Our knitwear customers close the sleeves and legs of sportswear and underwear with flat seams that must not chafe.
We want to offer them a four-needle feed-off-the-arm flat seamer head: the garment wraps round a narrow arm and the finished tube drops off its free end.

1. Volume is 300 heads a year. Aim for a factory cost of 2,000 euros each.
2. It trims both cloth edges and joins them flat with four needles, 6 mm over the outer two, one thread below and one cover thread on top. Needles are the standard flat-seamer type with a 1.52 mm shank.
3. It sews 3,800 stitches a minute in two-shift work. Bearings last at least 3,500 running hours.
4. Stitch length adjusts at least from 1.8 to 2.2 mm. The feed ahead of the needles adjusts at least from 0.85 to 1.1 times the main feed, to stretch or gather.
5. A sleeve 200 mm round must slide on to 140 mm ahead of the needles. The clear work length ahead of them is at least 180 mm.
6. At the top of their stroke, all needle points clear the plate by at least 10 mm.
7. The treadle chain lifts the foot at least 5 mm, against no more than 70 N at the foot. Thread tensions release with it. Operators stamp: allow 250 N on the chain.
8. No oil may reach the cloth. A few drops by hand each shift are acceptable.
9. It mounts on our pedestal: a 104 mm flange with three M8 screws on a 72 mm circle. The pedestal's 400 W motor drives by a 10 mm Z-section V-belt and gives up to 2.7 N·m at the head's shaft.
10. Mass is at most 25 kg, and depth front to back at most 310 mm over everything.
11. We have milling, turning, grinding, gear cutting, spark erosion, sheet-metal work, welding, heat treatment, plating and painting. Regular suppliers do sand, die and investment casting, forging, sintering, moulding, printing, springs and standard parts.

**Design reasoning**

**What the speed and the stamping foot ask**

I size the moving parts for 4,200 rpm, a tenth above the brief. With a needle stroke near 30 mm, the needle bar sees about 0.015 m × (440 rad/s)² = 2,900 m/s², so light needle parts matter more than the 40 N I allow for piercing. The other load cases are a jam at the motor's peak of 2.7 N·m, and 250 N on the treadle chain.

**Getting the tube past the pedestal**

The pedestal stands under the crank chamber, so the arm must pass beside it.

- An arm square to the main shaft needs 310 mm from needles to column centre, 37 mm behind that and 46 mm to the tip: 393 mm. Even at the shortest work length it stays near 373 mm, and the limit is 310 mm.
- An arm parallel to the shaft, set out far enough to miss the flange, is shallow. But its feed and looper rods would have to bridge more than 100 mm sideways.

I turn the arm 24.5 degrees. Its column stands under the main shaft, so the rods hang almost straight down, and its free end passes the flange with 38 mm to spare. The price is that the looper shaft no longer lies parallel to the main shaft.

To let a 200 mm sleeve on, the arm holds little but the feed bars, the looper shaft and the looper's thread tube. The eccentrics stay above, in the frame. The arm is then about 175 mm round at 160 mm ahead of the needles.

**Three iron castings and light covers**

One casting for frame, arm and head would need deep cores, and nobody could reach the feed parts inside it. I split it in three, each joint with three M6 screws and two 5 mm dowels, so arm and head are built on the bench. Grey iron is cheap to sand cast at 300 a year and holds pressed bearings well when warm. Aluminium would save mass, but cored iron with aluminium top covers and sump already comes to about 22 kg. The castings need draft, prints for the cores and 1.5 to 4 mm of stock on machined seats.

**No pump above the cloth**

A pumped head needs seals round the needle bar and presser bar, directly over the garment. I use mostly sealed rolling bearings on the turning shafts, and oil-soaked sintered bushes in the links, at the needle lever and looper shafts, and round the needle bar and knife shank. Solid bronze blocks and the foot's small links get a drop by hand. The sump closes the arm's base and catches stray drops. The windows and sight gauge in the covers stay dry.

**One shaft line, timed by flats**

A crankshaft and a main shaft, both 12 mm, meet in a coupling. On both, the set screws that carry timing bear on flats, so timing can't creep. Past the last needle bearing, the shaft line would overhang 64 mm to the feed rod, and each 100 N there would bend it 0.04 mm. A ball bearing in a web between the lift and feed eccentrics cuts that overhang to 21 mm.

**Needle stroke through a lever**

The needle bar stands 120 mm in front of the shaft. A second crankshaft in the head would reach it, at the cost of another drive. A rocking lever bridges the gap instead: a 5.7 mm throw on a 25 mm arm, with 66 mm out to the needle bar's link, gives 11.4 × 66 / 25 = 30 mm. The lowest point then stands 12 mm above the plate at the top. At mid stroke the motor's peak gives 2,700 / 5.7 × 25 / 66 = 179 N at the needles, over four times the piercing load.

**Looper round the corner**

Bevel gears could turn the 24.5 degree corner, but they want an oil bath and cost more. A rod with a ball joint below and a bearing and clevis above does it dry. Its 6.8 mm throw on a 15 mm lever swings the looper 54 degrees. The feed lever also slides the looper shaft 2.6 mm, so the looper passes behind the needles one way and in front of them the other.

**Two feeds from one rocker**

The feed eccentric has a 1.3 mm throw on an 18 mm arm. A stud clamped in the lever's slot takes off the motion at an effective 11 to 17.4 mm, so the stitch is 2.6 / 18 × 11 = 1.6 mm up to 2.5 mm. The front bar's link rides in a slot of the rocker. The dial shifts it 5 mm up or down about a 21 mm radius, for a ratio of 0.76 to 1.24. A second eccentric lifts the bars' tails, and the main dog rises about 1 mm above the plate.

**Knives and cover thread borrow the needle lever**

A crank pinned to the needle lever's shaft rocks a bracket about the presser bar. The bracket swings the upper knife and, through a segment on the foot, the hook and carrier that lay the cover thread. This saves another eccentric.

**Lifter and tensions**

The lifter turns 9 degrees. Its 27.5 mm arm pulls a 22:28 bell crank, so the foot rises 27.5 × sin 9° × 28 / 22 = 5.5 mm. A bar on the same shaft pushes pins up the six tension posts and frees the discs. A stop on the shaft meets the frame and takes the stamping load, 250 N × 40 mm = 10 N·m.

**How the cost aim shapes the pieces**

At 300 a year, forging dies and press tools don't pay. Most levers and links, and the needle rod, are C45 cut from stock plate thicknesses, with reamed eyes. Sheet covers and brackets are laser-cut and bent, so each keeps one thickness. Shafts and studs are turned and, where they run, hardened and ground. Knives, looper and dogs are ground tool steel. The hook, carrier, tension discs and take-up parts, which thread rubs on, are chromed. The slotted take-up guard is printed nylon. Bearings, sintered bushes, rod ends, clevises, standard screws and pins, ceramic eyes and needles are bought.

**Order of assembly**

1. Press bearings, bushes and dowels into the frame, and bring in the needle lever with its rod and eccentric.
2. Build the head with lifter parts, knife bracket and foot. Bolt it on, then fit the lever shaft and pin the knife crank.
3. Build the arm with feed, looper and plates, and bolt it on.
4. Slide in the main shaft, then fit the crankshaft, bearing housing and pulley, and tighten the screws on their flats.
5. Fit needles, guards, lifter shaft, covers, tensions and thread guides, then the sump.

**Check against the brief**

1. Cost: not costed, so the 2,000 euros aren't shown. Stock plate, sand casting and bought joints serve it, but piece prices and assembly hours have to be added up before release.
2. Seam: four needles, 6.0 mm, standard shank: met. One looper thread below and one cover thread on top: looper, hook and carrier are drawn, but whether they form the stitch is to be tested. Trimming: to be tested. Flat joining: missed. The former turns both edges up to the knives, but nothing folds one over the other, and cut 6.3 mm above the plate they would reach well past the outer needles, 3 mm either side of the middle. Before release the knives must cut no higher than about 3 mm, and the foot must get a folding tongue between knives and needles that lays the edges flat; both have to be worked out and tried on cloth, and the tongue may push the knives further ahead.
3. Speed: to be tested. Bearing life is estimated at 4,000 hours at 4,200 rpm, shortest at the needle rod: to be tested. That leaves out wear in the sintered bushes, bronze parts and rod ends, which has to be worked out for 3,500 hours and tried in the same run.
4. Stitch 1.6 to 2.5 mm and ratio 0.76 to 1.24: met.
5. Sleeve: arm 175 mm round to 160 mm: met. Work length 200 mm to the arm's shoulder, and 184 mm to the end of the thread tube beside it: met.
6. Needle clearance 12 mm: met.
7. Lift: 5.5 mm at the heel and 5.2 mm under the relaxed shoes: met. Force: missed. As set, I estimate 83 N at full lift, because the knife spring also bears on the foot. Backing the regulator five turns brings it to 70 N, with no margin. A weaker presser spring must bring it clearly below that before release; its force has to be worked out together with the knife spring's, and the foot's hold on the cloth at full speed tested. Tension release and the 250 N stamp: to be tested.
8. Oil: to be tested. The hand-oiled foot links and the oil-soaked bushes of needle bar and knife shank sit right above the cloth. If any of them marks it, that joint must get a dry-running bush.
9. Pedestal screws and belt groove: met. The frame's foot is cut flat at the back, 12 mm short of the flange's rim. The jam load: to be tested.
10. Mass about 22 kg: met. Depth 278 mm: met.

The model doesn't have the changes named in points 2 and 7 yet: it still has the high-cutting knives, a foot without the folding tongue, and the stronger presser spring.

Other weak spots: at the bottom of its stroke the needle head clears the hook of a fully lifted foot by only 0.4 mm. The tolerances between them have to be summed before release, and the head's underside raised or the hook thinned if they use that up. The drawn-cup needle bearings are held by their press fit alone, so their grip has to be worked out for the bores' tolerances. The looper cover's catch spring bends each time it snaps in, and its life is to be tested.

design.py (build123d, millimetres) builds the pieces and their assembly, and ends with product, the parts list, where each made piece names the folder of its shop programs. Its other words: bodies: what moves as one, the first standing still; joins: how the copies of a body hold; joints: a tree, each at 0 in the pose drawn; stops: copies that meet at the end of a range; loops: pins that close a linkage; followers: pushed along until they touch; springs: their two ends; order: each copy with the way it comes from, and how far; show: about six seconds of the product at work; stands: false if it is held, hung or bolted down; mounted: what a wall, door or bench holds; yearly: how many are made in a year; spec: the ratings, loads, sizes and flows of such a product. Part 1 of 4:

FILE: design.py
"""Four-needle feed-off-the-arm flat seamer.

x runs along the main shaft. Arm pieces stand in the arm's frame (ARM): u from the needles to the column, v across, z up."""
import math
from functools import cache

from build123d import *


# Fits and stock
PLAY, END, TIGHT, DOWEL = 0.03, 0.08, 0.03, 0.015  # running clearance off a shaft; side play; interference; undersize of a dowel's seat
THIN, SHEET, COVER, LINK, LEVER, THICK, HEAVY, STOUT = 1.21, 1.9, 2.66, 3.04, 4.76, 6.35, 7.94, 9.53  # stock plate
ROD = 7.938  # 5/16 inch shafting, which runs in 8 mm bores
STOCK, DRAFT, WALL = 3, 1.5, 6  # castings
PITCH = {1.6: 0.35, 2.5: 0.45, 3: 0.5, 4: 0.7, 5: 0.8, 6: 1, 8: 1.25}
FINE, LINK_THREAD, TAIL_THREAD = 0.5, (4, LEVER, 0.9), (6, LEVER, 0.9)  # the studs' pitch; their diameter, length and relief
CUP = 16  # width of the sealed needle bearings

# Layout
ARM_ANGLE, NEEDLE = 24.5, (-322, -120.5)
HERE, ARM = Location(), Location((*NEEDLE, 0), (0, 0, ARM_ANGLE))
X, Y, Z = Vector(1, 0, 0), Vector(0, 1, 0), Vector(0, 0, 1)
ADD, CUT, KEEP = Mode.ADD, Mode.SUBTRACT, Mode.INTERSECT


def arm(u, v, z=0):
    """A point of the arm's frame in the machine's."""
    return (ARM * Pos(u, v, z)).position


def plan(u, v):
    return tuple(arm(u, v))[:2]


def polar(centre, r, angle):
    return centre[0] + r * math.cos(math.radians(angle)), centre[1] + r * math.sin(math.radians(angle))


def upright(point, v):
    """A point (u, z) of the arm's side view, at depth v."""
    return point[0], v, point[1]


U, V = arm(1, 0) - arm(0, 0), arm(0, 1) - arm(0, 0)

# Arm
BASE_Z, DECK, PLATE, SHOULDER, JOINT = 23, 91, 96, 117, 128  # heights
TIP, PLATE_END, BASE_START, COLUMN, BASE_R, BASE_END = -31, 48, 200, 310, 37, 338  # along u
ARM_ROWS = [(TIP - STOCK, 17.5, 24, 54), (160, 20, 26, 48), (182, 20.5, 30, 37), (202, 21, 35, 24), (214, 21.2, 35.2, 23.8)]  # u, half widths at deck and belly, keel
CHANNEL = 10.5  # half width of the arm's top opening
NECK = [(222, 0, 10), (227, -18, 8), (260, -BASE_R, 15), (237, BASE_R, 5)]  # nose, cheek, front and rear corner
JOINT_BOLTS, JOINT_DOWELS = [(264, -24), (264, 24), (314, 24)], [(269, -31), (309, 31)]
SUMP_BOLTS = [(228, -24), (228, 24), (326, -20), (326, 20)]
PAD = -BASE_R - 0.5  # machined seats on the base's front
DIAL, DIAL_R, DIAL_PIVOT, DIAL_CRANK, DIAL_STOP, DIAL_GAP = (229.5, 81), 20, (229.5, 69), 15, (10.4, 9.5), 1.1
SIDE_COVER = (248, 323, 41.5, 78.5)
STITCH_PLUG, SIGHT_Z, DRAIN_Z = (297, 110), 38, 9.5
LOOPER_GAP, LOOPER_HINGE, COVER_SWING = (-26, 24), (-15, 61), 148
CATCH_U, CATCH_V = (-23.5, -18.5), -11.6  # the cover's spring and its nose
THREAD_PORT, ARM_TUBE, TUBE_SEAT = (190, -29), [(LOOPER_GAP[1], -16.5, 68.8), (177, -16.5, 68.8), (185, -22.5, 74.5)], 20  # the looper thread's way through the arm
GIB_Z = DECK + COVER
GIB_TOP, FORMER_Z, DOVETAIL = GIB_Z + 2.28, GIB_Z + SHEET, 60
GIB_SCREWS = [(53.5 + 47 * i, 14 + 0.8 * i) for i in range(4)]
FORMER, FORMER_U, FIN_U, FORMER_H, FIN_H, LUG_H = ARM * Pos(0, 0, FORMER_Z) * Rot(90, 0, 0), (63, 131.5), 69, 2.3, 6.2, 3.7  # the lap former, as (u, height)
FORMER_SCREWS, FEED_OILERS = [(104, FORMER_H), (128, LUG_H)], [(86, -12), (86, 12)]

# Frame
SHAFT_Z, TOP, FRONT, BACK, FOOT_Z = 214, 260, -38, 45, 153
PARTING = arm(COLUMN, 0).Y
CHAMBER = (-370, -303)  # outer faces of the crank chamber
HEAD_BACK, BACK_PAD = -61, 46
FOOT_CENTRE, FOOT_R = (-317, PARTING), 52
SHAFT_BEARINGS = [-311, -197, -112]
WEB, WEB_SEAT = (-60.5, -52.5), 28  # between the lift and feed eccentrics; it holds the main shaft's end bearing
COVER_Z, COVER_Y, COVER_HALF, COVER_SEAMS = TOP + 1, 4, 32, (-181, -116)
WINDOWS, FILLER, GAUGE = [(-333, 19), (-90, 4)], (-43, 23), (-305, 28)
CURL = 1.35  # inside radius of the hinge's knuckles
HINGE, HINGE_X, KNUCKLE, LID_SWING = (-31, TOP - CURL), -168, 7, 127
OILER, OILER_FEET = (-297, -184.5, 24, 37), [(-280, 18.5), (-189.5, 18.5)]
TUBE = [(-116, FRONT - LEVER - 5, 186), (-116, FRONT - LEVER - 5, 121), tuple(arm(186, -34, 96))]
GUIDE_WIRE, THREAD_BUSH, OIL_HOLE, CLAMP_Z = (-157, -113, 195), (-149, 231.5), (-71.5, 164), 165
EYELETS, EYELET_Y, SPRING_HOLDER = [-267.5 + 4.7 * i for i in range(4)], -46, (-243, 274.5)
OILER_EYES, PLATE_EYES = [(-258 + 21.5 * i, 274) for i in range(3)], [(-274.3 + 7 * i, 279.3) for i in range(4)]
CAMS, CAM_LOBE, CAST_OFF_Z = [-145, -133.5], polar((0, 0), 10, -100), SHAFT_Z + 14.5  # the lobes lift the looper thread most as the needles enter its triangle
TENSION_Y, TENSION_Z, TENSION_PITCH = 60, 268, 31.75
TENSIONS = [-292 + TENSION_PITCH * i for i in range(6)]
BAR_BRACKETS, BRACKET_T, DISC_T, NUT_Z = [-329, -105.5], 1.52, 0.61, 286
POST_FOOT = TENSION_Z + BRACKET_T + 1
DISC_Z = POST_FOOT + DISC_T
SHIELD_Z, SHIELD_FLOOR = DISC_Z + DISC_T, 3.6
SPRING_Z, CROSS_PIN_Z = SHIELD_Z + SHIELD_FLOOR, SHIELD_Z + SHIELD_FLOOR / 2

# Head
HEAD_X, HEAD_FRONT, HEAD_Z, HEAD_ROOM, HEAD_STEP = (-395, -313), -147, (164, 269), (183, 253), (-363, 265)
PRESSER = (-20, 0)  # presser bar, in the arm's frame
PRESSER_XY, MICRO_LIFT, GUARD_PIVOT = plan(*PRESSER), (-374.5, -114.5), (-291.5, 257)
FACE = HEAD_FRONT - LINK
HEAD_DOWELS, GUARD_SWING, STRIKE_OFF_X = [(-338.5, 249), (-330, 174)], 76.7, HEAD_X[1] + LINK

# Needle drive, as (y, z)
SHAFT_D, THROW, ROD_ANGLE, ROD_RACE = 12, 5.7, 22, 7.995
BIG_END_D, BIG_END_W, SMALL_END_W = 47, 9, 10  # the needle rod's bearings
WHEEL_X, PULLEY_SCREW_X, ECCENTRIC_SCREW_X, LEVER_SHAFT_X, LEVER_SCREW_WAY = -425, -383.5, -342, -372, (0, 1, 2)
LEVER_PIVOT, LEVER_X, LEVER_REACH = (-42, 224), -323, 66
ROD_PIN, NEEDLE_CRANK = polar(LEVER_PIVOT, 25, ROD_ANGLE - 90), polar((0, SHAFT_Z), THROW, ROD_ANGLE + 90)
LEVER_TIP = (LEVER_PIVOT[0] - LEVER_REACH, LEVER_PIVOT[1])
CLAMP_PIN, TAKE_UP = (LEVER_TIP[0], LEVER_TIP[1] - 16), (LEVER_TIP[0] + 12, LEVER_TIP[1])
NEEDLE_TIP, NEEDLE_L, GAUGE_WIDTH = 91.8, 38, 6
NEEDLES = [(GAUGE_WIDTH * (0.5 - i / 3), NEEDLE_TIP + 1.6 * i) for i in range(4)]  # v and height of each point; the looper reaches the lowest last
NEEDLE_HEAD = (NEEDLE_TIP + 33.2, NEEDLE_TIP + 52)  # at the bottom of its stroke it clears the hook of the lifted foot
ROW = ARM * Rot(0, 0, 4)  # the row is turned so that the looper passes each needle equally close

# Feed and looper, as (u, z)
BAR_V = 5.05  # inner faces of the feed bars
LINK_V = BAR_V + LEVER + END  # inner faces of their links
HUB_V = (-BAR_V - LEVER, LINK_V + LINK + END)
FEED_PIVOT, BAR_PIN, TAIL_PIN, BLOCK, STUD_SEAT = (86, 76.5), (150, 77), (280, 84), (16, 9), 11.5
ROCKER, ROCKER_PIN = (DIAL_PIVOT[0], 48), DIAL_PIVOT
FEED_LEVER, FEED_ARM, STITCH = (301.5, 84), 18, 15
STITCH_RANGE, TONGUE, TONGUE_RUN = [-3.8, 2.2], 1.65, 1.3  # 1.6 to 2.5 mm a stitch; radius and half straight of the stud's tongue
LOOPER_Z = FEED_LEVER[1] - FEED_ARM
STITCH_PIN, DRIVE_PIN, AVOID_PIN, SLEEVE_PIN = (FEED_LEVER[0], FEED_LEVER[1] + STITCH), (FEED_LEVER[0] + FEED_ARM, FEED_LEVER[1]), (FEED_LEVER[0], LOOPER_Z), (258, LOOPER_Z)
STITCH_WAY = 111  # nearly square to the drive link, so that dogs and needle guard keep their place at any stitch length
LIFT_THROW, FEED_THROW, LOOPER_THROW, LOOPER_ARM = 2.5, 1.3, 6.8, 15
LOOPER_U, LOOPER_T, LOOPER_LEVER_U, LUG_WAY = -1.65, 0.91, 319, 145
LOOPER_LUG, HOLDER_U = polar((0, LOOPER_Z), 12, LUG_WAY), LOOPER_U + LOOPER_T
LOOPER_POINT, GROOVE_R, LOOPER_EYES = (27.2, 76.5), 26.8, (80.3, 112)  # radius and angle of the point; radius of the thread's groove, and angles of the eyes at its ends
GUARD_U, GUARD_SKEW, GUARD_V = -7.6, 7.5, -3.7  # the needle guard's back, the slant of its face, and its free side
MAIN_DOG, DIFF_DOG, DOG_ROWS, TOOTH, TOOTH_DEPTH = (-19, -4), (7.5, 33), [(-7, 3), (0, 5), (7, 3)], 1.8, 0.75  # rows: v and width
DOG_SCREWS, NOSE_TOP, MAIN_TOP = [(-12, 83), (19, 83)], 86.5, PLATE - 0.3  # the main dog rises further, so it starts lower
BALL_OFF, ROD_END, STRAP_FOOT, CLEVIS, LIFT_REACH, CRANK_REACH = 7, 27, 27, 20, 25.5, 19.5  # ball centre from its lever's face; shank lengths; bearing to knuckle
FEED_ECCENTRIC_X, CRANK_FACE, RACE, LIFT_HUB = WEB[1] + 2, -23.5, 24.99, 13.5  # the feed eccentric is the inner race of its strap's bearing
LIFT_BALL, DRIVE_BALL = arm(*upright(TAIL_PIN, 0)), arm(*upright(DRIVE_PIN, HUB_V[1] - LEVER - BALL_OFF))
LIFT_CENTRE, DRIVE_CENTRE = Vector(LIFT_BALL.X, -LIFT_THROW, SHAFT_Z), Vector(DRIVE_BALL.X, 0, SHAFT_Z - FEED_THROW)
CRANK_BALL, LOOPER_BALL = Vector(CRANK_FACE + BALL_OFF, LOOPER_THROW, SHAFT_Z), arm(LOOPER_LEVER_U - BALL_OFF, -LOOPER_ARM, LOOPER_Z)
LIFT_WAY, CRANK_WAY = [Vector(0, *tuple(ball - centre)[1:]).normalized() for ball, centre in [(LIFT_BALL, LIFT_CENTRE), (LOOPER_BALL, CRANK_BALL)]]
LIFT_KNUCKLE, CRANK_KNUCKLE = LIFT_CENTRE + LIFT_WAY * LIFT_REACH, CRANK_BALL + CRANK_WAY * CRANK_REACH  # here the rods bend as their lower ends move along the shaft

# Knife and cover thread; points as (u, v)
KNIFE_CRANK_X, BRACKET_Z = -359.9, (146, 157, 188, 196)
KNIFE_BALL = Vector(KNIFE_CRANK_X + THICK + BALL_OFF, LEVER_PIVOT[0], LEVER_PIVOT[1] - 14.5)
EAR_BALL = Vector(PRESSER_XY[0] - 23, PRESSER_XY[1], BRACKET_Z[3] + BALL_OFF)
SHANK, SHANK_GUIDE, SHANK_SCREW, KNIFE_Z = (14, 22), (5, 23), (12, 29.5), 102.3
CARRIER, HOOK, HOOK_ARM, LINK_PIN = (-23, -13), (-8, 16.5), 6.5, 2.1
CARRIER_PIN, HOOK_PIN, CARRIER_EYE = polar(CARRIER, HOOK_ARM, 180), polar(HOOK, HOOK_ARM, 277.5), polar(CARRIER, 30, 24.3)
EARS, TANG = [(-36, 0), polar(HOOK_PIN, math.dist((-36, 0), CARRIER_PIN), 187.5)], polar(PRESSER, 11.5, 180 - ARM_ANGLE)
HOOK_Z, CARRIER_Z, BLADE_T, SLEEVE_Z, FOOT_TOP, SEGMENT_Z, SEGMENT_TOP = 104, 105.7, 1.3, 111, 125, 130.5, 138
SOLE, TOE_END, TOE_Z, SHOE_T, SHOE_V, SHOE_SCREW_U = PLATE + 4.4, 29, PLATE + 1.2, 0.38, 6.6, 26.3
FOOT_WAY = Vector(*polar((0, 0), 1, -60))

# Lifter, as (y, z)
LIFTER, LIFTER_PIN, LIFTER_X, LIFTER_STOP_X, LIFTER_SWING = (76, 250), (76, 277.5), -373.5, -356, 9
BELL, BELL_PIN, BELL_NOSE, BELL_X = (-96, 219), (-96, 241), (-124, 219), -386
LIFT_Z, PRESSER_TOP, REGULATOR_Z, FOOT_LIFT = 224, 266, 306, 5.5
COLLAR_Z = LIFT_Z + LINK
RELEASE_X, RELEASE_LIFT = (TENSIONS[0] - 5, TENSIONS[-1] + 5), (2.8, 1.7)  # ends of the release bar; how far it raises the pins, and they the shields


def facing(point, way, across=None):
    """A place at point whose z axis points that way."""
    return Location(Plane(point, x_dir=across or (X if abs(Vector(way).normalized().X) < 0.9 else Y).cross(Vector(way)).cross(Vector(way)), z_dir=way))


def seats(way, points, home=HERE):
    return [home * facing(p, way) for p in points]


def on_shaft(centre, way, shaft_d, length, home=HERE):
    """The seat of a screw whose tip bears on a shaft."""
    return home * facing(Vector(centre) + Vector(way).normalized() * (shaft_d / 2 + length), way)


MAIN, FLAT, FLAT_L = SHAFT_D - 0.01, 0.4, 6.35  # h6, for the needle bearings; the flats under set screws
RELEASE_Z = LIFTER[1] + ROD / 2 - FLAT
COUPLING_X, SLEEVE_COLLARS, LIFTER_COLLARS = -250, [SLEEVE_PIN[0] - 14.015, SLEEVE_PIN[0] + 6.015], [BAR_BRACKETS[0] - 14.4, BAR_BRACKETS[0] + 6.4]
SCREWS = {  # name: standard, thread, length, seats; those in moving pieces, and the link studs, are set with thread locker
    "End cover screw": ("DIN963", 4, 8, seats(X, [(COVER, y, SHAFT_Z + z) for y in (-16, 16) for z in (-16, 16)])),
    "Crank cover screw": ("DIN84", 4, 12, seats(Z, [(*p, 264.5) for p in [(-362, -54), (-309, -54), (-305.5, 0), (-319, 37), (-362, 37), (-188, -19)]])),
    "Front cover screw": ("DIN84", 4, 12, seats(Z, [(*p, 264.5) for p in [(-105, -8), (-75, -22), (-57.5, 7), (-28, -20), (-26, 27), (-77, 26)]])),
    "Leaf screw": ("DIN84", 3, 6, seats(Z, [(HINGE_X + KNUCKLE * i, -22.5, HINGE[1] - CURL) for i in (1, 3, 5)])),
    "Lid screw": ("DIN84", 4, 8, seats(Z, [(*p, 264.5) for p in [(-161, 3), (-134, 3), (-159, 18), (-149, 18)]])),
    "Lubricator screw": ("DIN85", 4, 14, seats(Z, [(*p, 277) for p in OILER_FEET])),
    "Lubricator lid screw": ("DIN84", 3, 6, seats(Z, [(OILER[0] + 4, 30.5, 279.5 + THIN)])),
    "Support screw": ("DIN85", 5, 12, seats(-Y, [(-96, FRONT - LEVER, z) for z in (183, 221)])),
    "Oil hole screw": ("DIN84", 3, 5, seats(-Y, [upright(OIL_HOLE, FRONT + 0.5)])),
    "Tube clamp screw": ("DIN85", 4, 14, seats(-Y, [(-108, FRONT - LEVER - 10, CLAMP_Z)])),
    "Eyelet block screw": ("DIN84", 4, 16, seats(-Y, [(-274.3, -48, 241.5)])),
    "Eyelet screw": ("ISO4026", 3, 4, [on_shaft((x, EYELET_Y, 241.5), -Y, 2.3, 4) for x in EYELETS]),
    "Eyelet bracket screw": ("DIN85", 3, 8, seats(-Y, [(x, FRONT - COVER, 274) for x in (-272, -257)])),
    "Spring holder screw": ("DIN84", 3, 6, seats(Y, [(SPRING_HOLDER[0], -30, SPRING_HOLDER[1])])),
    "Tension bar screw": ("DIN963", 5, 14, seats(Z, [(x, TENSION_Y, TENSION_Z) for x in BAR_BRACKETS])),
    "Bar bracket screw": ("ISO4762", 5, 16, seats(Y, [(x, BACK_PAD + 8, z) for x in BAR_BRACKETS for z in (226, 236)])),
    "Housing screw": ("DIN84", 4, 16, seats(-X, [(CHAMBER[0] - 6 - SHEET, *polar((0, SHAFT_Z), 24.5, a)) for a in (30, 150, 270)])),
    "Cast-off screw": ("ISO4762", 4, 16, seats(Y, [(x + THICK / 2, BACK, CAST_OFF_Z) for x in CAMS])),
    "Release bar screw": ("DIN84", 3, 8, seats(Z, [(x + TENSION_PITCH / 2, LIFTER[0], RELEASE_Z + SHEET) for x in TENSIONS[::2]])),
    "Head screw": ("ISO4762", 6, 20, seats(-Y, [(x, HEAD_BACK - 12, z) for x, z in [(-354, 247), (-323, 247), (-355.5, 176)]])),
    "Joint screw": ("ISO4762", 6, 25, seats(-Z, [(*p, JOINT - 13) for p in JOINT_BOLTS], ARM)),
    "Face screw": ("DIN963", 4, 10, seats(-Y, [(-363.5, FACE, 171.5), (-321.5, FACE, 177)])),
    "Head side screw": ("DIN963", 4, 8, seats(X, [(HEAD_X[1] + LINK, y, z) for y, z in [(-129, 170), (-108, 262)]])),
    "Guard bracket screw": ("DIN85", 5, 14, seats(-Y, [(x, FACE - SHEET, 262) for x in (-356, -321)])),
    "Guard screw": ("DIN85", 5, 12, seats(-Y, [upright(GUARD_PIVOT, -120.55)])),
    "Strike-off screw": ("DIN84", 3, 10, seats(X, [(STRIKE_OFF_X + THICK, y, 190) for y in (-122, -114.5)])),
    "Foot guide screw": ("ISO4762", 4, 12, seats(-Z, [(-3, -19, HEAD_Z[0] - 5)], ARM)),
    "Chip guard screw": ("DIN85", 4, 8, seats(-Z, [(14, 37, HEAD_Z[0] - THIN)], ARM)),
    "Foot screw": ("DIN85", 5, 8, [on_shaft((*PRESSER, 119), FOOT_WAY, 6.47, 8, ARM)]),
    "Hook screw": ("ISO4026", 3, 3, [on_shaft((*HOOK, 108), (-1, 1, 0), 4 - PLAY, 3, ARM)]),
    "Carrier screw": ("DIN84", 3, 5, [on_shaft((*CARRIER, 108.3), (-1, -1, 0), 4 - PLAY, 5, ARM)]),
    "Shoe screw": ("DIN84", 2.5, 3, seats(Z, [(SHOE_SCREW_U, s * SHOE_V, SOLE + SHOE_T) for s in (-1, 1)], ARM)),
    "Fixed knife screw": ("DIN963", 2.5, 5, seats(Z, [(u, -7.5, KNIFE_Z) for u in (11, 19)], ARM)),
    "Upper knife screw": ("DIN85", 4, 8, seats(-Z, [(*SHANK_SCREW, KNIFE_Z)], ARM)),
    "Needle screw": ("ISO4026", 1.6, 2.5, [on_shaft((0, v, NEEDLE_HEAD[0] + 2 + 2.5 * (i % 2)), X, 1.52, 2.5, ROW) for i, (v, _) in enumerate(NEEDLES)]),
    "Gib screw": ("DIN963", 4, 10, seats(Z, [(u, s * v, GIB_TOP) for s in (-1, 1) for u, v in GIB_SCREWS], ARM)),
    "Throat plate screw": ("DIN963", 4, 10, seats(Z, [(*p, PLATE) for p in [(41, -13.5), (41, 13.5), (-14, 13.5)]], ARM)),
    "Former screw": ("DIN963", 2.5, 8, seats(Y, [(*p, 0) for p in FORMER_SCREWS], FORMER)),
    "Tip screw": ("DIN85", 3, 10, seats(-X, [(TIP - LEVER - 0.91, v, 86) for v in (-14.5, 14.5)], ARM)),
    "Side cover screw": ("DIN963", 4, 8, seats(-Y, [(u, PAD - COVER, z) for u, zs in [(254, (48.5, 71.5)), (312.5, (46.5, 73.5))] for z in zs], ARM)),
    "Dial screw": ("DIN963", 4, 8, seats(-Y, [upright(polar(DIAL, 15.3, a), PAD - LINK) for a in (90, 220, 320)], ARM)),
    "Dial stop screw": ("DIN84", 3, 3, seats(-Y, [(DIAL_PIVOT[0] + s * DIAL_STOP[0], PAD - LINK, DIAL_PIVOT[1] + DIAL_STOP[1]) for s in (-1, 1)], ARM)),
    "Dial lever screw": ("DIN85", 4, 8, seats(-Y, [upright(DIAL_PIVOT, PAD - 2 * LINK - DIAL_GAP)], ARM)),
    "Gauge cover screw": ("DIN84", 3, 10, seats(X, [(BASE_END + 3.5, v, z) for v in (-13.5, 13.5) for z in (35, 67)], ARM)),
    "Sump screw": ("ISO4762", 5, 12, seats(-Z, [(*p, BASE_Z - 4) for p in SUMP_BOLTS], ARM)),
    "Main dog screw": ("DIN85", 3, 8, seats(-Y, [upright(DOG_SCREWS[0], BAR_V - 4)], ARM)),
    "Differential dog screw": ("DIN85", 3, 8, seats(-Y, [upright(DOG_SCREWS[1], -BAR_V - LEVER)], ARM)),
    "Needle guard screw": ("DIN84", 2.5, 12, seats(-Y, [(GUARD_U + 3.2, GUARD_V, 83.7)], ARM)),
    "Looper screw": ("DIN84", 3, 6, seats(-X, [(LOOPER_U, *LOOPER_LUG)], ARM)),
    "Looper holder screw": ("ISO4026", 4, 4, [on_shaft((HOLDER_U + STOUT / 2, 0, LOOPER_Z), Z, ROD - 2 * FLAT, 4, ARM)]),
    "Looper lever screw": ("ISO4026", 4, 4, [on_shaft((LOOPER_LEVER_U + HEAVY / 2, 0, LOOPER_Z), -Z, ROD - 2 * FLAT, 4, ARM)]),

    "Sleeve collar screw": ("ISO4026", 4, 4, [on_shaft((u + 4, 0, LOOPER_Z), -Z, ROD, 4, ARM) for u in SLEEVE_COLLARS]),
    "Stitch screw": ("ISO4762", 3, 10, seats(-Y, [upright(STITCH_PIN, HUB_V[1] - LEVER - 0.5)], ARM)),
    "Drive ball screw": ("ISO4762", 5, 16, [facing(DRIVE_BALL - V * 4, -V)]),
    "Looper ball screw": ("ISO4762", 5, 18, [facing(LOOPER_BALL - U * 4, -U)]),
    "Crank screw": ("ISO4762", 5, 16, [facing(CRANK_BALL + X * 3, X)]),

    "Knife crank pin": ("ISO7380", 5, 16, [facing(KNIFE_BALL + X * 4, X)]),
    "Ear screw": ("ISO4762", 5, 18, [facing(EAR_BALL + Z * 4, Z)]),
    "Pulley screw": ("ISO4026", 5, 8, [on_shaft((PULLEY_SCREW_X, 0, SHAFT_Z), Z, MAIN - 2 * FLAT, 8)]),
    "Thrust collar screw": ("ISO4026", 5, 5, [on_shaft((-357.5, 0, SHAFT_Z), Z, MAIN, 5)]),
    "Needle eccentric screw": ("ISO4026", 5, 10, [on_shaft((ECCENTRIC_SCREW_X, 0, SHAFT_Z), Z, MAIN - 2 * FLAT, 10)]),
    "Coupling screw": ("ISO4026", 5, 5, [on_shaft((COUPLING_X + x, 0, SHAFT_Z), Z, MAIN - 2 * FLAT, 5) for x in (-13.5, -5.5, 5.5, 13.5)]),
    "Cam screw": ("ISO4026", 4, 5, [on_shaft((x + THICK / 2, 0, SHAFT_Z), Z, MAIN - 2 * FLAT, 5) for x in CAMS]),
    "Lift eccentric screw": ("ISO4026", 5, 5, [on_shaft((LIFT_CENTRE.X - LIFT_HUB + 4, 0, SHAFT_Z), Z, MAIN - 2 * FLAT, 5)]),
    "Feed eccentric screw": ("ISO4026", 6, 6, [on_shaft((FEED_ECCENTRIC_X + 6, 0, SHAFT_Z), Z, MAIN - 2 * FLAT, 6)]),
    "Needle lever screw": ("ISO4026", 5, 5, [on_shaft((LEVER_X + 1, *LEVER_PIVOT), LEVER_SCREW_WAY, SHAFT_D - PLAY - 2 * FLAT, 5)]),
    "Needle clamp screw": ("ISO4026", 4, 5, [on_shaft((*NEEDLE, CLAMP_PIN[1]), -Y, 6 - PLAY, 5)]),
    "Presser collar screw": ("ISO4026", 5, 5, [on_shaft((*PRESSER_XY, COLLAR_Z + HEAVY / 2), -Y, ROD, 5)]),
    "Knob screw": ("ISO4026", 3, 4, [on_shaft((*MICRO_LIFT, 273.5), (1, -0.5, 0), 5, 4)]),
    "Lifter stop screw": ("DIN85", 5, 8, [on_shaft((LIFTER_STOP_X, *LIFTER), Z, ROD - 2 * FLAT, 8)]),
    "Lifter collar screw": ("ISO4026", 4, 4, [on_shaft((x + 4, *LIFTER), Y, ROD, 4) for x in LIFTER_COLLARS]),
}
HEADS = {"DIN84": {2.5: (4.5, 1.6), 3: (5.5, 2), 4: (7, 2.6)}, "DIN85": {3: (6, 1.8), 4: (8, 2.4), 5: (10, 3)}, "DIN963": {2.5: (4.7, 0), 4: (7.5, 0), 5: (9.2, 0)}, "ISO4762": {3: (5.5, 3), 4: (7, 4), 5: (8.5, 5), 6: (10, 6)}, "ISO7380": {5: (9.5, 2.75)}}
CLEARANCE = {2.5: 2.9, 3: 3.4, 4: 4.5, 5: 5.5, 6: 6.6}


# Sketches

def corners(points):
    """Each corner of a polygon (x, y, radius): its point, radius, the ways in and out, and the left turn between them."""
    spots = [Vector(p[0], p[1]) for p in points]
    for i, p in enumerate(points):
        a, b = (spots[i] - spots[i - 1]).normalized(), (spots[(i + 1) % len(spots)] - spots[i]).normalized()
        yield spots[i], p[2] if len(p) > 2 else 0, a, b, math.atan2(a.cross(b).Z, a.dot(b))


def outline(*points):
    """A polygon whose corners (x, y, radius) are rounded."""
    runs = []
    for p, r, a, b, turn in corners(points):
        reach = r * abs(math.tan(turn / 2))
        runs.append((p - a * reach, p + (b - a).normalized() * r * (1 / math.cos(turn / 2) - 1), p + b * reach) if reach else (p,))
    edges = []
    for run, after in zip(runs, runs[1:] + runs[:1]):
        edges += [Edge.make_three_point_arc(*run)] if len(run) > 1 else []
        edges += [Edge.make_line(run[-1], after[0])] if (after[0] - run[-1]).length > 1e-5 else []
    face = Face(Wire(edges))
    return face if face.normal_at().Z > 0 else -face


def inset(points, by):
    """The corners of an anticlockwise polygon, moved inward."""
    return [(*tuple(p + Z.cross(a + b).normalized() * by / math.cos(turn / 2))[:2], r and max(r - math.copysign(1, turn) * by, 0.5)) for p, r, a, b, turn in corners(points)]


def oblong(x0, x1, y0, y1, r=0):
    return [(x0, y0, r), (x1, y0, r), (x1, y1, r), (x0, y1, r)]


def disc(centre, r):
    return Pos(*centre) * Face(Wire.make_circle(r))


def eyes(*circles):
    """Circles (centre, radius), each joined to the next by its tangents: the outline of a link or lever."""
    faces = []
    for (a, ra), (b, rb) in zip(circles, circles[1:]):
        way, lean = math.degrees(math.atan2(b[1] - a[1], b[0] - a[0])), math.degrees(math.acos((ra - rb) / math.dist(a, b)))
        left, right = [(polar(a, ra, way + s * lean), polar(b, rb, way + s * lean)) for s in (1, -1)]
        faces.append(Face(Wire([Edge.make_line(*right), Edge.make_three_point_arc(right[1], polar(b, rb, way), left[1]), Edge.make_line(*left[::-1]), Edge.make_three_point_arc(left[0], polar(a, ra, way + 180), right[0])])))
    return faces[0] + faces[1:] if faces[1:] else faces[0]


def blended(face, r):
    """A face whose inside corners are rounded for the cutter."""
    return Face(face.faces()[0].outer_wire().offset_2d(r).offset_2d(-r))


def strip(points, t, r):
    """The section of a sheet of thickness t, bent at inside radius r. It lies left of the line through the points."""
    bends = list(corners(points))
    near, far = [points[0]], [tuple(bends[0][0] + Z.cross(bends[0][3]) * t)[:2]]
    for p, _, a, b, turn in bends[1:-1]:
        near.append((p.X, p.Y, r + t * (turn > 0)))
        far.append((*tuple(p + Z.cross(a + b).normalized() * t / math.cos(turn / 2))[:2], r + t * (turn < 0)))
    return outline(*near, points[-1], tuple(bends[-1][0] + Z.cross(bends[-1][2]) * t)[:2], *far[::-1])


def curl(centre, r, t, start, sweep):
    """The section of a rolled knuckle."""
    inner, outer = [[polar(centre, radius, start + sweep * k / 2) for k in range(3)] for radius in (r, r + t)]
    return Face(Wire([Edge.make_three_point_arc(*inner), Edge.make_line(inner[2], outer[2]), Edge.make_three_point_arc(*outer[::-1]), Edge.make_line(outer[0], inner[0])]))


# Features. Along "x" a sketch is (y, z), along "y" it is (x, z), along "z" it is (x, y).

def plane(axis, at):
    return {"x": Plane.YZ.offset(at), "y": Plane.XZ.offset(-at), "z": Plane.XY.offset(at)}[axis]


def prism(axis, a, b, face, mode=ADD):
    extrude((plane(axis, a) * face).faces(), amount=abs(b - a), dir={"x": X, "y": Y, "z": Z}[axis] * math.copysign(1, b - a), mode=mode)


def box(x0, x1, y0, y1, z0, z1, mode=ADD):
    prism("z", z0, z1, outline(*oblong(x0, x1, y0, y1)), mode)


def bore(axis, a, b, d, *centres):
    prism(axis, a, b, Compound([disc(c, d / 2) for c in centres]), CUT)


def turned(*profile, at=HERE, mode=ADD):
    """Revolves corners (r, z, radius) about the z axis of a place."""
    add(at * Solid.revolve(Plane.XZ * outline(*profile), 360, Axis.Z), mode=mode)


def ruled(axis, *rows):
    """The solid between polygons (place along the axis, corners)."""
    return Solid.make_loft([plane(axis, at) * outline(*points).outer_wire() for at, points in rows], ruled=True)


def drafted(axis, a, parting, b, points):
    """A prism that is widest at the parting."""
    return ruled(axis, *[(at, inset(points, abs(at - parting) * math.tan(math.radians(DRAFT)))) for at in sorted({a, parting, b})])


def plug(place, d, depth, above=0):
    return place * Pos(0, 0, -depth) * Solid.make_cylinder(d / 2, depth + above)


def places(names, home):
    return [(*SCREWS[name][:3], home.inverse() * seat) for name in names for seat in SCREWS[name][3]]


def tapped(*names, home=HERE):
    """Threaded holes for these screws. A set screw's hole runs from outside into the bore."""
    add([plug(seat, d, length + 4 * PITCH[d], 6 * (standard == "ISO4026")) for standard, d, length, seat in places(names, home)], mode=CUT)


def cleared(*names, home=HERE, sunk=0):
    """Clearance holes for these screws, countersunk to suit, or counterbored up to the height sunk."""
    tools = []
    for standard, d, length, seat in places(names, home):
        head, r = HEADS[standard][d][0], CLEARANCE[d] / 2
        mouth = [(r, r - head / 2), (head / 2, 0), (0, 0)] if standard == "DIN963" else [(r, 0), (math.floor(head + 1) / 2, 0), (math.floor(head + 1) / 2, sunk), (0, sunk)] if sunk else [(r, 0), (0, 0)]
        tools.append(seat * Solid.revolve(Plane.XZ * outline((0, -length), (r, -length), *mouth), 360, Axis.Z))
    add(tools, mode=CUT)


def thread_end(d, pitch, root, tip, relief=None):
    """The profile of a male thread from its shoulder to its tip: relief, thread and chamfer."""
    s, relief = math.copysign(1, tip - root), relief or 1.6 * pitch
    return [(d / 2 - 0.65 * pitch, root), (d / 2 - 0.65 * pitch, root + s * relief), (d / 2, root + s * relief), (d / 2, tip - s * 0.6 * pitch), (d / 2 - 0.6 * pitch, tip)]


def ring(inside, outside, length):
    with BuildPart() as part:
        Cylinder(outside / 2, length, align=(Align.CENTER, Align.CENTER, Align.MIN))
        if inside:
            bore("z", 0, length, inside, (0, 0))
    return part.part


def link(length, t=LINK, r=5.5, d=8, waist=None):
    ends = (0, 0), (length, 0)
    with BuildPart() as part:
        prism("z", 0, t, eyes(*[(end, waist or r) for end in ends]) + [disc(end, r) for end in ends if waist])
        bore("z", 0, t, d, *ends)
    return part.part


# Castings

def neck(by=0):
    """The outline at which the arm meets the frame."""
    return inset([*NECK[:3], *[(COLUMN + BASE_R, s * BASE_R, BASE_R) for s in (-1, 1)], NECK[3]], by)


def throat(z0, z1):
    """The opening through the joint, between the lugs of its screws."""
    with BuildPart() as part:
        prism("z", z0, z1, outline(*neck(WALL)))
        for u, v in JOINT_BOLTS:
            prism("z", z0, z1, eyes(((u, v), 8), ((u, v * 1.5), 12)), CUT)
    return part.part


def skirt(by, top):
    """The column's taper, from the joint up to the frame's full section."""
    ends = [polar((COLUMN, 0), BASE_R / math.cos(math.radians(b - a) / 2), (a + b) / 2) for a, b in [(-90, -28.5), (-28.5, -20.5), (-20.5, 90)]]
    low = [(*plan(u, v), r) for u, v, r in [*NECK[:3], *[(*p, BASE_R - 0.3) for p in ends], NECK[3]]]
    high = [(-136, -10, 10), (-132, -28, 8), (-50, FRONT, 15), (1, FRONT, 19), (STOCK, PARTING, 30), (1, BACK, 19), (-134, BACK, 8)]
    return [(JOINT - STOCK, inset(low, by)), (JOINT, inset(low, by)), (top, inset(high, by))]


@cache
def frame_blank():
    foot, waist, roof = FOOT_Z - STOCK - 1, 186, TOP + STOCK
    rows = skirt(0, waist)
    with BuildPart() as part:
        add(drafted("y", FRONT, PARTING, BACK, [(-345, 175), (-151, 175, 72), (-118, 129), (-72, 129), (-48, waist - 3), (9, waist - 3), (9, roof + 1), (-345, roof + 1)]))
        flanks = [e for f in part.faces().filter_by(Plane.XZ) for e in f.edges()]
        fillet([e for e in flanks if e.center().Z < 178 and -340 < e.center().X < -115], 13)
        box(-49, 20, FRONT - 5, BACK + 5, 140, waist, CUT)
        prism("z", waist, roof + 2, outline((-60, FRONT - 5), (-60, FRONT), *rows[2][1][3:6], (-60, BACK), (-60, BACK + 5), (20, BACK + 5), (20, FRONT - 5)), CUT)
        box(-350, 20, FRONT - 5, BACK + 5, roof - 0.5, roof + 5, CUT)
        fillet([e for e in part.faces().sort_by(Axis.Z)[-1].edges() if e.center().X > -340], 9)
        prism("x", -200, 0, outline((14, 126), (BACK + 2, 126), (BACK + 2, 172)), CUT)
        add(ruled("z", *rows))
        add(drafted("y", HEAD_BACK - STOCK, PARTING, BACK, [(CHAMBER[0] - STOCK - 1, 163, 10), (CHAMBER[1] + 1, 163, 15), (CHAMBER[1] + 1, roof + 1), (CHAMBER[0] - STOCK - 1, roof + 1)]))
        add(drafted("y", -60, PARTING, BACK_PAD + 2, oblong(-372, -250, foot, 192)) & Pos(*FOOT_CENTRE, 140) * Solid.make_cylinder(FOOT_R, 55))  # the foot that bolts to the pedestal
        for x0, x1 in [(-366, -318), (-116, -95)]:  # seats of the tension bar's brackets
            add(drafted("y", BACK - 2, BACK - 2, BACK_PAD + 2, oblong(x0, x1, 218, TOP + 1, 3)))
        box(-400, 20, -80, 80, roof, roof + 9, CUT)
    return part.part


@cache
def frame_room():
    """The cored hollows."""
    deck, roof = TOP - 8, TOP + STOCK
    with BuildPart() as part:
        prism("z", 181, roof, outline(*oblong(-361, -314, -49, 33, 5)))
        prism("y", HEAD_BACK - STOCK, -40, outline(*oblong(-361, -314, 185, 241, 5)))
        prism("x", -343, -325, disc((0, SHAFT_Z), 35))  # the needle rod's big end swings in it
        for x0, x1 in [(-292, -197), (-181, -112), (-96, -7)]:
            prism("x", x0, x1, outline(*oblong(FRONT + 7, BACK - 7, 183, deck, 10)) if x1 < -10 else outline(*oblong(-26, 34, 172, deck, 6)))
        box(*WEB, FRONT, BACK, SHAFT_Z - WEB_SEAT / 2 - WALL, deck, CUT)
        for opening in [(-284, -205, -15, 15), (-176, -119, -15, 28), (-95, -64, -15, 18), (-51, -33, -13, 31)]:
            prism("z", deck - 4, roof, outline(*oblong(*opening, 5)))
        add(ruled("z", *skirt(WALL, 186)[1:]) & Pos(-200, -100, JOINT + 14) * Solid.make_box(300, 200, 35))
        add(ARM * throat(JOINT - STOCK, JOINT + 14))
    return part.part


def make_frame():
    with BuildPart() as part:
        add(frame_blank())
        add(frame_room(), mode=CUT)
        box(-400, 20, -80, 80, TOP, 280, CUT)
        box(-200, 20, -80, 80, 100, JOINT, CUT)
        box(-400, -200, -80, 80, 100, FOOT_Z, CUT)
        box(0, 20, -80, 80, 100, 280, CUT)
        box(-400, CHAMBER[0], -80, 80, 100, 280, CUT)
        box(-400, 20, -80, HEAD_BACK, 100, 280, CUT)
        box(-400, 20, BACK_PAD, 80, 200, 280, CUT)
        prism("z", HINGE[1] - CURL - THIN, TOP, outline(*oblong(HINGE_X - 1, HINGE_X + 6 * KNUCKLE + 1, -50, -12, 4)), CUT)
        prism("z", HINGE[1] - 3, TOP, outline(*oblong(HINGE_X - 1, HINGE_X + 6 * KNUCKLE + 1, -50, HINGE[0] + 3, 1.6)), CUT)
        prism("y", FRONT, FRONT + 12, outline(*oblong(-149, -121, 193, 221, 8)), CUT)  # the looper thread's window
        bore("x", -8, 0, 34, (0, SHAFT_Z))
        bore("x", CHAMBER[0], -360, 40, (0, SHAFT_Z))
        bore("x", -320, -90, 18 - TIGHT, (0, SHAFT_Z))
        bore("x", *WEB, WEB_SEAT - 0.01, (0, SHAFT_Z))
        bore("x", CHAMBER[0], -300, 18, LEVER_PIVOT)
        bore("y", FRONT, FRONT + 12, 7, THREAD_BUSH)
        bore("y", FRONT, FRONT + 4, 2.05, *[(x, GUIDE_WIRE[2]) for x in GUIDE_WIRE[:2]])
        bore("y", FRONT, FRONT + 4, 2.5, (-128.5, 188))
        bore("y", FRONT, FRONT + 2, 1.2, (THREAD_BUSH[0] + 6, 230))
        bore("y", FRONT - 5, FRONT + 0.5, 6.5, OIL_HOLE)
        bore("z", FOOT_Z, FOOT_Z + 12, 8, *[polar(FOOT_CENTRE, 36, a) for a in (60, 180, 300)])  # M8 for the pedestal
        bore("z", JOINT, JOINT + 10, 4.99, *[plan(*p) for p in JOINT_DOWELS])
        bore("y", HEAD_BACK, HEAD_BACK + 10, 4.99, *HEAD_DOWELS)
        cleared("Cast-off screw")
        tapped("End cover screw", "Crank cover screw", "Front cover screw", "Leaf screw", "Support screw", "Eyelet block screw", "Bar bracket screw", "Housing screw", "Head screw", "Joint screw", "Oil hole screw")
    return part.part


def arm_section(top, belly, keel, inside=False):
    """Half widths at deck and belly, and the keel's height, as corners (v, z)."""
    bilge = belly - 11.5
    half = [(bilge, keel + 0.6, 6), (belly, keel + 13, 9), (belly, 80, 9), (top, DECK, 1), (top - 1, DECK + STOCK)]
    if inside:
        half = [(bilge - 2, keel + 5, 3), (belly - 5, keel + 15, 5), (belly - 5, 81.5, 3), (CHANNEL, 85.5, 2), (CHANNEL, DECK + STOCK)]
    return [(0, keel + 4.5 * inside, 20), *half, *[(-v, *rest) for v, *rest in half[::-1]]]


def arm_base(by, z0, z1):
    """The base under its sloping shoulder, less a wall."""
    with BuildPart() as part:
        prism("z", z0, z1, outline(*inset([(BASE_START - 1.5, 0, 30), (BASE_START, -BASE_R, 16), *neck()[3:5], (BASE_START, BASE_R, 16)], by)))
        nose, cheek, front, rear = [Vector(u, v, SHOULDER) for u, v, _ in NECK]
        for a, b, c in [(cheek, front, (226, -BASE_R, 104)), (nose, cheek, (202, -18, DECK)), (rear, nose, (198, 0, DECK))]:
            normal = (b - a).cross(Vector(c) - a).normalized() * -1
            split(bisect_by=Plane(a - normal * (by - 0.4), z_dir=normal), keep=Keep.BOTTOM)
    return part.part


@cache
def arm_blank():
    with BuildPart() as part:
        add(arm_base(0, BASE_Z - STOCK, SHOULDER))
        fillet(part.faces().sort_by(Axis.Z)[0].edges(), 8)
        prism("z", SHOULDER, JOINT + STOCK, outline(*neck()))
        add(ruled("x", *[(u, arm_section(*row)) for u, *row in ARM_ROWS]))
        add(drafted("y", PAD - 2, -BASE_R + 5, -BASE_R + 5, oblong(*SIDE_COVER, 12)[:1] + oblong(*SIDE_COVER, 2)[1:3] + oblong(*SIDE_COVER, 12)[3:]))
        turned((0, 0), (DIAL_R + 0.3, 0), (DIAL_R, 8), (0, 8), at=facing(upright(DIAL, PAD + 6), -Y))
    return part.part


@cache
def arm_room():
    """The cored hollow."""
    with BuildPart() as part:
        add(ruled("x", *[(u, arm_section(*row, inside=True)) for u, *row in ARM_ROWS]))
        box(BASE_START - 8, 220, -20, 20, DECK - 1, 100, CUT)
        add(arm_base(WALL, BASE_Z + 9, JOINT - 13.5))
        add(throat(JOINT - 14, JOINT + STOCK))
        prism("z", BASE_Z - STOCK, BASE_Z + 10, outline((218, -17.5, 5), (237, -17.5, 3), (237, -30, 4), (320, -30, 4), (320, -13.5, 3), (329, -13.5, 3), (329, 13.5, 3), (320, 13.5, 3), (320, 30, 4), (237, 30, 4), (237, 17.5, 3), (218, 17.5, 5)))
        box(BASE_END - 7.5, 360, -40, 40, 0, 82, CUT)
        bore("y", -40, -28, 32, STITCH_PLUG)
        bore("x", TIP - STOCK, 14, 5.6, LOOPER_HINGE)
        box(LOOPER_GAP[1] - 3, LOOPER_GAP[1] + TUBE_SEAT, -30, -13.4, 50, 72, CUT)  # the seat of the thread's tube
    return part.part


def make_arm():
    with BuildPart() as part:
        add(arm_blank())
        add(arm_room(), mode=CUT)
        box(-50, BASE_START + 0.5, -50, 50, DECK, 140, CUT)
        box(200, 360, -50, 50, JOINT, 140, CUT)
        box(150, 360, -50, 50, 0, BASE_Z, CUT)
        box(-50, TIP, -50, 50, 0, 140, CUT)
        box(BASE_END, 360, -50, 50, 0, 79.5, CUT)
        box(150, 360, -50, PAD, 0, 140, CUT)
        gap0, gap1 = LOOPER_GAP
        prism("y", -30, -CHANNEL + 1, outline((gap0, 45), (-7, 45), (-7, 66.5, 1), (11, 66.5, 1), (11, 45), (gap1, 45), (gap1, 99), (gap0, 99)), CUT)
        prism("z", 82, DECK, outline(*oblong(-5, 5, 0, 17.2, 3.5)), CUT)  # room for the looper's point
        prism("y", PAD, -28, outline(*oblong(260, 306, 49, 71, 6)), CUT)
        prism("y", PAD, -26, eyes(((DIAL[0] - 6.5, DIAL[1]), 7.5), ((DIAL[0] + 6.5, DIAL[1]), 7.5)) + eyes((DIAL, 6.3), (DIAL_PIVOT, 6.3)), CUT)
        bore("y", PAD, -BASE_R + 2, 29, STITCH_PLUG)
        bore("y", PAD, -24, 24, STITCH_PLUG)
        bore("y", -40, 40, 13, ROCKER, FEED_LEVER)
        bore("y", -40, 40, STUD_SEAT, FEED_PIVOT)
        bore("y", 20, 40, 12, ROCKER_PIN, TAIL_PIN)  # plugged holes for the pins
        bore("x", 325, BASE_END, 12, (0, LOOPER_Z), (0, SIGHT_Z))
        bore("x", TIP, LOOPER_GAP[1], 2.55, LOOPER_HINGE)
        bore("z", 74, DECK, 12, THREAD_PORT)  # the looper thread enters here
        bore("x", LOOPER_GAP[1], LOOPER_GAP[1] + TUBE_SEAT, 3.1, ARM_TUBE[0][1:])
        bore("z", JOINT - 9, JOINT, 5.02, *JOINT_DOWELS)
        cleared("Joint screw", home=ARM, sunk=4)
        tapped("Gib screw", "Throat plate screw", "Tip screw", "Side cover screw", "Dial screw", "Gauge cover screw", "Sump screw", home=ARM)
    return part.part

def head_outline(top, right, bottom):
    return [(HEAD_X[0], 178, 16), (-372, 178, 4), (-372, bottom), (right, bottom), (right, top), (HEAD_X[0], top, 14)]


@cache
def head_blank():
    front, parting = HEAD_FRONT - STOCK, HEAD_BACK - 5
    shape = head_outline(HEAD_Z[1] + 2, HEAD_X[1] + 2, HEAD_Z[0] - 2)
    with BuildPart() as part:
        add(drafted("y", front, parting, HEAD_BACK + STOCK, inset(shape, -1.8)))
        add(ruled("y", (-85, oblong(-330, -312, 166, 270, 3)), (parting - 4, oblong(-330, -301.2, 165, 271, 3)), (parting, oblong(-330, -301, 164.8, 271.2, 3)), (HEAD_BACK + STOCK, oblong(-330, -301.3, 165.1, 270.9, 3))))
    return part.part


@cache
def head_room():
    """The cored pocket."""
    with BuildPart() as part:
        prism("y", HEAD_FRONT - STOCK, HEAD_BACK - 13.5, outline((BELL_X - 0.5, HEAD_ROOM[0] + 4, 8), (-370, HEAD_ROOM[0], 8), (-317, HEAD_ROOM[0], 3), (-317, HEAD_ROOM[1], 3), (BELL_X - 0.5, HEAD_ROOM[1], 6)))
        prism("y", -80, HEAD_BACK + STOCK, outline((-378, 191, 4), (-317, 191, 4), (-317, 240.5, 4), (-363, 240.5, 3), (-363, 252, 3), (-378, 252, 3)))
    return part.part

def make_head():
    with BuildPart() as part:
        add(head_blank())
        add(head_room(), mode=CUT)
        box(-410, -290, -160, HEAD_FRONT, 150, 280, CUT)
        box(-410, -290, HEAD_BACK, -50, 150, 280, CUT)
        box(HEAD_X[1], -290, -160, -85, 150, 280, CUT)
        box(-410, -290, -160, -50, HEAD_Z[1], 280, CUT)
        box(-410, HEAD_STEP[0], -160, -50, HEAD_STEP[1], 280, CUT)
        box(-410, -290, -160, -50, 150, HEAD_Z[0], CUT)
        prism("x", -321, HEAD_X[1], outline(*oblong(-160, -90, *HEAD_ROOM, 6)), CUT)
        bore("z", *HEAD_Z, 10, NEEDLE)
        bore("z", *HEAD_Z, 12, PRESSER_XY)
        bore("z", 245, HEAD_Z[1], 6, MICRO_LIFT)
        bore("x", -400, -380, 4, BELL)
        bore("y", HEAD_BACK - 9, HEAD_BACK, 5.02, *HEAD_DOWELS)
        cleared("Head screw", sunk=80)
        tapped("Face screw", "Head side screw", "Guard bracket screw", "Foot guide screw", "Chip guard screw")
    return part.part


# Top covers

def crowned(points):
    """A cast cover on this outline, crowned along the main shaft, with a rounded edge."""
    with BuildPart() as part:
        add(ruled("z", (COVER_Z - 2, inset(points, -0.1)), (COVER_Z + 10, inset(points, 0.5))))
        prism("x", -400, 20, disc((COVER_Y, COVER_Z + 8.4 - 200), 200), KEEP)
        fillet(part.faces().sort_by(Axis.Z)[-1].edges(), 3.5)
    return part.part


CRANK_COVER = [(-368, -60, 5), (-303.5, -60, 5), (-303.5, COVER_Y - COVER_HALF), (COVER_SEAMS[0] - 0.4, COVER_Y - COVER_HALF, 5), (COVER_SEAMS[0] - 0.4, COVER_Y + COVER_HALF, 5), (-303.5, COVER_Y + COVER_HALF), (-303.5, 43, 5), (-368, 43, 5)]
FRONT_COVER = [(COVER_SEAMS[1] + 0.4, COVER_Y - COVER_HALF, 5), (-9, COVER_Y - COVER_HALF, 26), (-9, COVER_Y + COVER_HALF, 22), (COVER_SEAMS[1] + 0.4, COVER_Y + COVER_HALF, 5)]
BOSS_Z = 270  # machined tops of the covers' bosses


def boss(centre, d):
    turned((0, COVER_Z + 2), (d / 2 + 0.3, COVER_Z + 2), (d / 2, BOSS_Z + 1.5), (0, BOSS_Z + 1.5), at=Pos(*centre))


@cache
def crank_cover_blank():
    with BuildPart() as part:
        slab = oblong(-368, -303.5, -60, 43, 5)
        add(ruled("z", (COVER_Z - 2, inset(slab, -0.1)), (COVER_Z + 6.5, inset(slab, 0.35))))
        fillet(part.faces().sort_by(Axis.Z)[-1].edges(), 3.5)
        add(crowned([(-312, COVER_Y - COVER_HALF, 5), *CRANK_COVER[3:5], (-312, COVER_Y + COVER_HALF, 5)]))
        boss(WINDOWS[0], 26)
        boss(GAUGE, 14)
    return part.part


def make_crank_cover():
    with BuildPart() as part:
        add(crank_cover_blank())
        box(-400, 0, -80, 80, 250, COVER_Z, CUT)
        box(-400, 0, -80, 80, BOSS_Z, 280, CUT)
        bore("z", COVER_Z, BOSS_Z, 19, WINDOWS[0])
        bore("z", COVER_Z, BOSS_Z, 8, GAUGE)
        bore("z", 267.5, 272, 9, *OILER_FEET, (-255.5, -2.5), (-232, -2.5))
        cleared("Crank cover screw", sunk=8)
        tapped("Lubricator screw")
    return part.part


@cache
def front_cover_blank():
    with BuildPart() as part:
        add(crowned(FRONT_COVER))
        boss(WINDOWS[1], 26)
        boss(FILLER, 17)
    return part.part


def make_front_cover():
    with BuildPart() as part:
        add(front_cover_blank())
        box(-400, 0, -80, 80, 250, COVER_Z, CUT)
        box(-400, 0, -80, 80, BOSS_Z, 280, CUT)
        bore("z", COVER_Z, BOSS_Z, 19, WINDOWS[1])
        bore("z", COVER_Z, BOSS_Z, 12, FILLER)
        cleared("Front cover screw", sunk=8)
    return part.part


@cache
def middle_cover_blank():
    return crowned(oblong(COVER_SEAMS[0] + 0.4, COVER_SEAMS[1] - 0.4, COVER_Y - COVER_HALF + 0.5, COVER_Y + COVER_HALF, 5))


def make_middle_cover():
    with BuildPart() as part:
        add(middle_cover_blank())
        box(-400, 0, -80, 80, 250, TOP + THIN, CUT)
        cleared("Lid screw", sunk=8)
    return part.part


def gasket(points, screws, *openings):
    """Drawn free; its cover squeezes it by a sixth."""
    low, high = TOP - 0.1, COVER_Z + 0.1
    with BuildPart() as part:
        prism("z", low, high, outline(*points))
        cleared(screws)
        for centre, d in openings:
            bore("z", low, high, d, centre)
    return part.part


def make_crank_gasket():
    return gasket(CRANK_COVER, "Crank cover screw", (WINDOWS[0], 20), (GAUGE, 9))


def make_front_gasket():
    return gasket(FRONT_COVER, "Front cover screw", (WINDOWS[1], 20), (FILLER, 13))


def hinge_leaf(side, reach):
    """A leaf with three knuckles; side 1 lies over the pin, -1 under it. The ends of the frame's pocket keep the pin in."""
    with BuildPart() as part:
        prism("x", HINGE_X, HINGE_X + 6 * KNUCKLE, outline(*oblong(HINGE[0] + 3.2, reach, *sorted(HINGE[1] + side * h for h in (CURL, CURL + THIN)))))
        for i in range(side > 0, 6, 2):
            x0, x1 = HINGE_X + KNUCKLE * i + 0.15, HINGE_X + KNUCKLE * (i + 1) - 0.15
            prism("x", x0, x1, outline(*oblong(HINGE[0], HINGE[0] + 3.2, *sorted(HINGE[1] + side * h for h in (CURL, CURL + THIN)))))
            prism("x", x0, x1, curl(HINGE, CURL, THIN, 90 * side, 270 * side))
        cleared("Lid screw" if side > 0 else "Leaf screw")
        bore("z", TOP - 0.1, TOP + 2, 6.2, *[tuple(seat.position)[:2] for seat in SCREWS["Leaf screw"][3]])  # for the driver
    return part.part


def make_upper_leaf():
    return hinge_leaf(1, 34)


def make_lower_leaf():
    return hinge_leaf(-1, -17)


def make_lid_pin():
    return ring(0, 2.5, 6 * KNUCKLE)


def make_oil_window():
    with BuildPart() as part:
        turned((7.6, -6), (9.35, -6), (9.45, 0), (14, 0), (14, 2), (10.2, 2), (9.9, 12.5, 9), (0, 12.5), (0, 10.5), (7.4, 10.5, 7))
        wing = ruled("z", (2, oblong(8.6, 13.2, -1.2, 1.2, 0.8)), (10, oblong(7, 11.8, -0.9, 0.9, 0.6)))
        add([Rot(0, 0, a) * wing for a in (0, 90, 180, 270)])
    return part.part


def make_sight_gauge():
    with BuildPart() as part:
        turned((0, -6), (3.95, -6), (3.95, 0), (5, 0), (5, 10, 4.5), (0, 10))
    return part.part


def screw_plug(d, pitch, length, head, high):
    """A slotted plug; its shoulder is at z = 0."""
    with BuildPart() as part:
        turned((0, -length), *thread_end(d, pitch, 0, -length)[::-1], (head / 2, 0), (head / 2, high - 0.4), (head / 2 - 0.4, high), (0, high))
        box(-head, head, -0.8, 0.8, high - 1.2, high, CUT)
    return part.part


def make_plug():
    return screw_plug(12, 1, 6, 14.2, 2.2)


def make_stitch_plug():
    return screw_plug(24, 1.5, 8, 26.5, 2.5)


# Thread lubricator and guides

def make_lubricator():
    x0, x1, y0, y1 = OILER
    with BuildPart() as part:
        box(x0, x1, y0, y1, 268.8, 279.5)
        for x, y in OILER_FEET:
            prism("z", 274, 277, outline((x - 5, y - 5, 4.5), (x + 5, y - 5, 4.5), (x + 5, y0 + 1), (x - 14, y0 + 1)))
        prism("z", 270.5, 279.5, outline(*oblong(x0 + 8, x1 - 2, y0 + 2, y1 - 2, 3.5)), CUT)
        bore("y", y0, y1, 4, *OILER_EYES)
        cleared("Lubricator screw")
        tapped("Lubricator lid screw")
    return part.part


def make_lubricator_lid():  # its screw is slackened to swing it aside
    x0, x1, y0, y1 = OILER
    with BuildPart() as part:
        prism("y", y0, y1, strip([(x0, 279.5), (x1 + 2, 279.5), (x1 + 2, 273)], THIN, THIN))
        cleared("Lubricator lid screw")
    return part.part


def make_lubricator_felt():
    with BuildPart() as part:
        prism("z", 270.5, 273.5, outline(*oblong(OILER[0] + 8, OILER[1] - 2, OILER[2] + 2, OILER[3] - 2, 3.5)))
    return part.part


def make_lubricator_spacer():
    return ring(4.5, 7.5, 6.5)
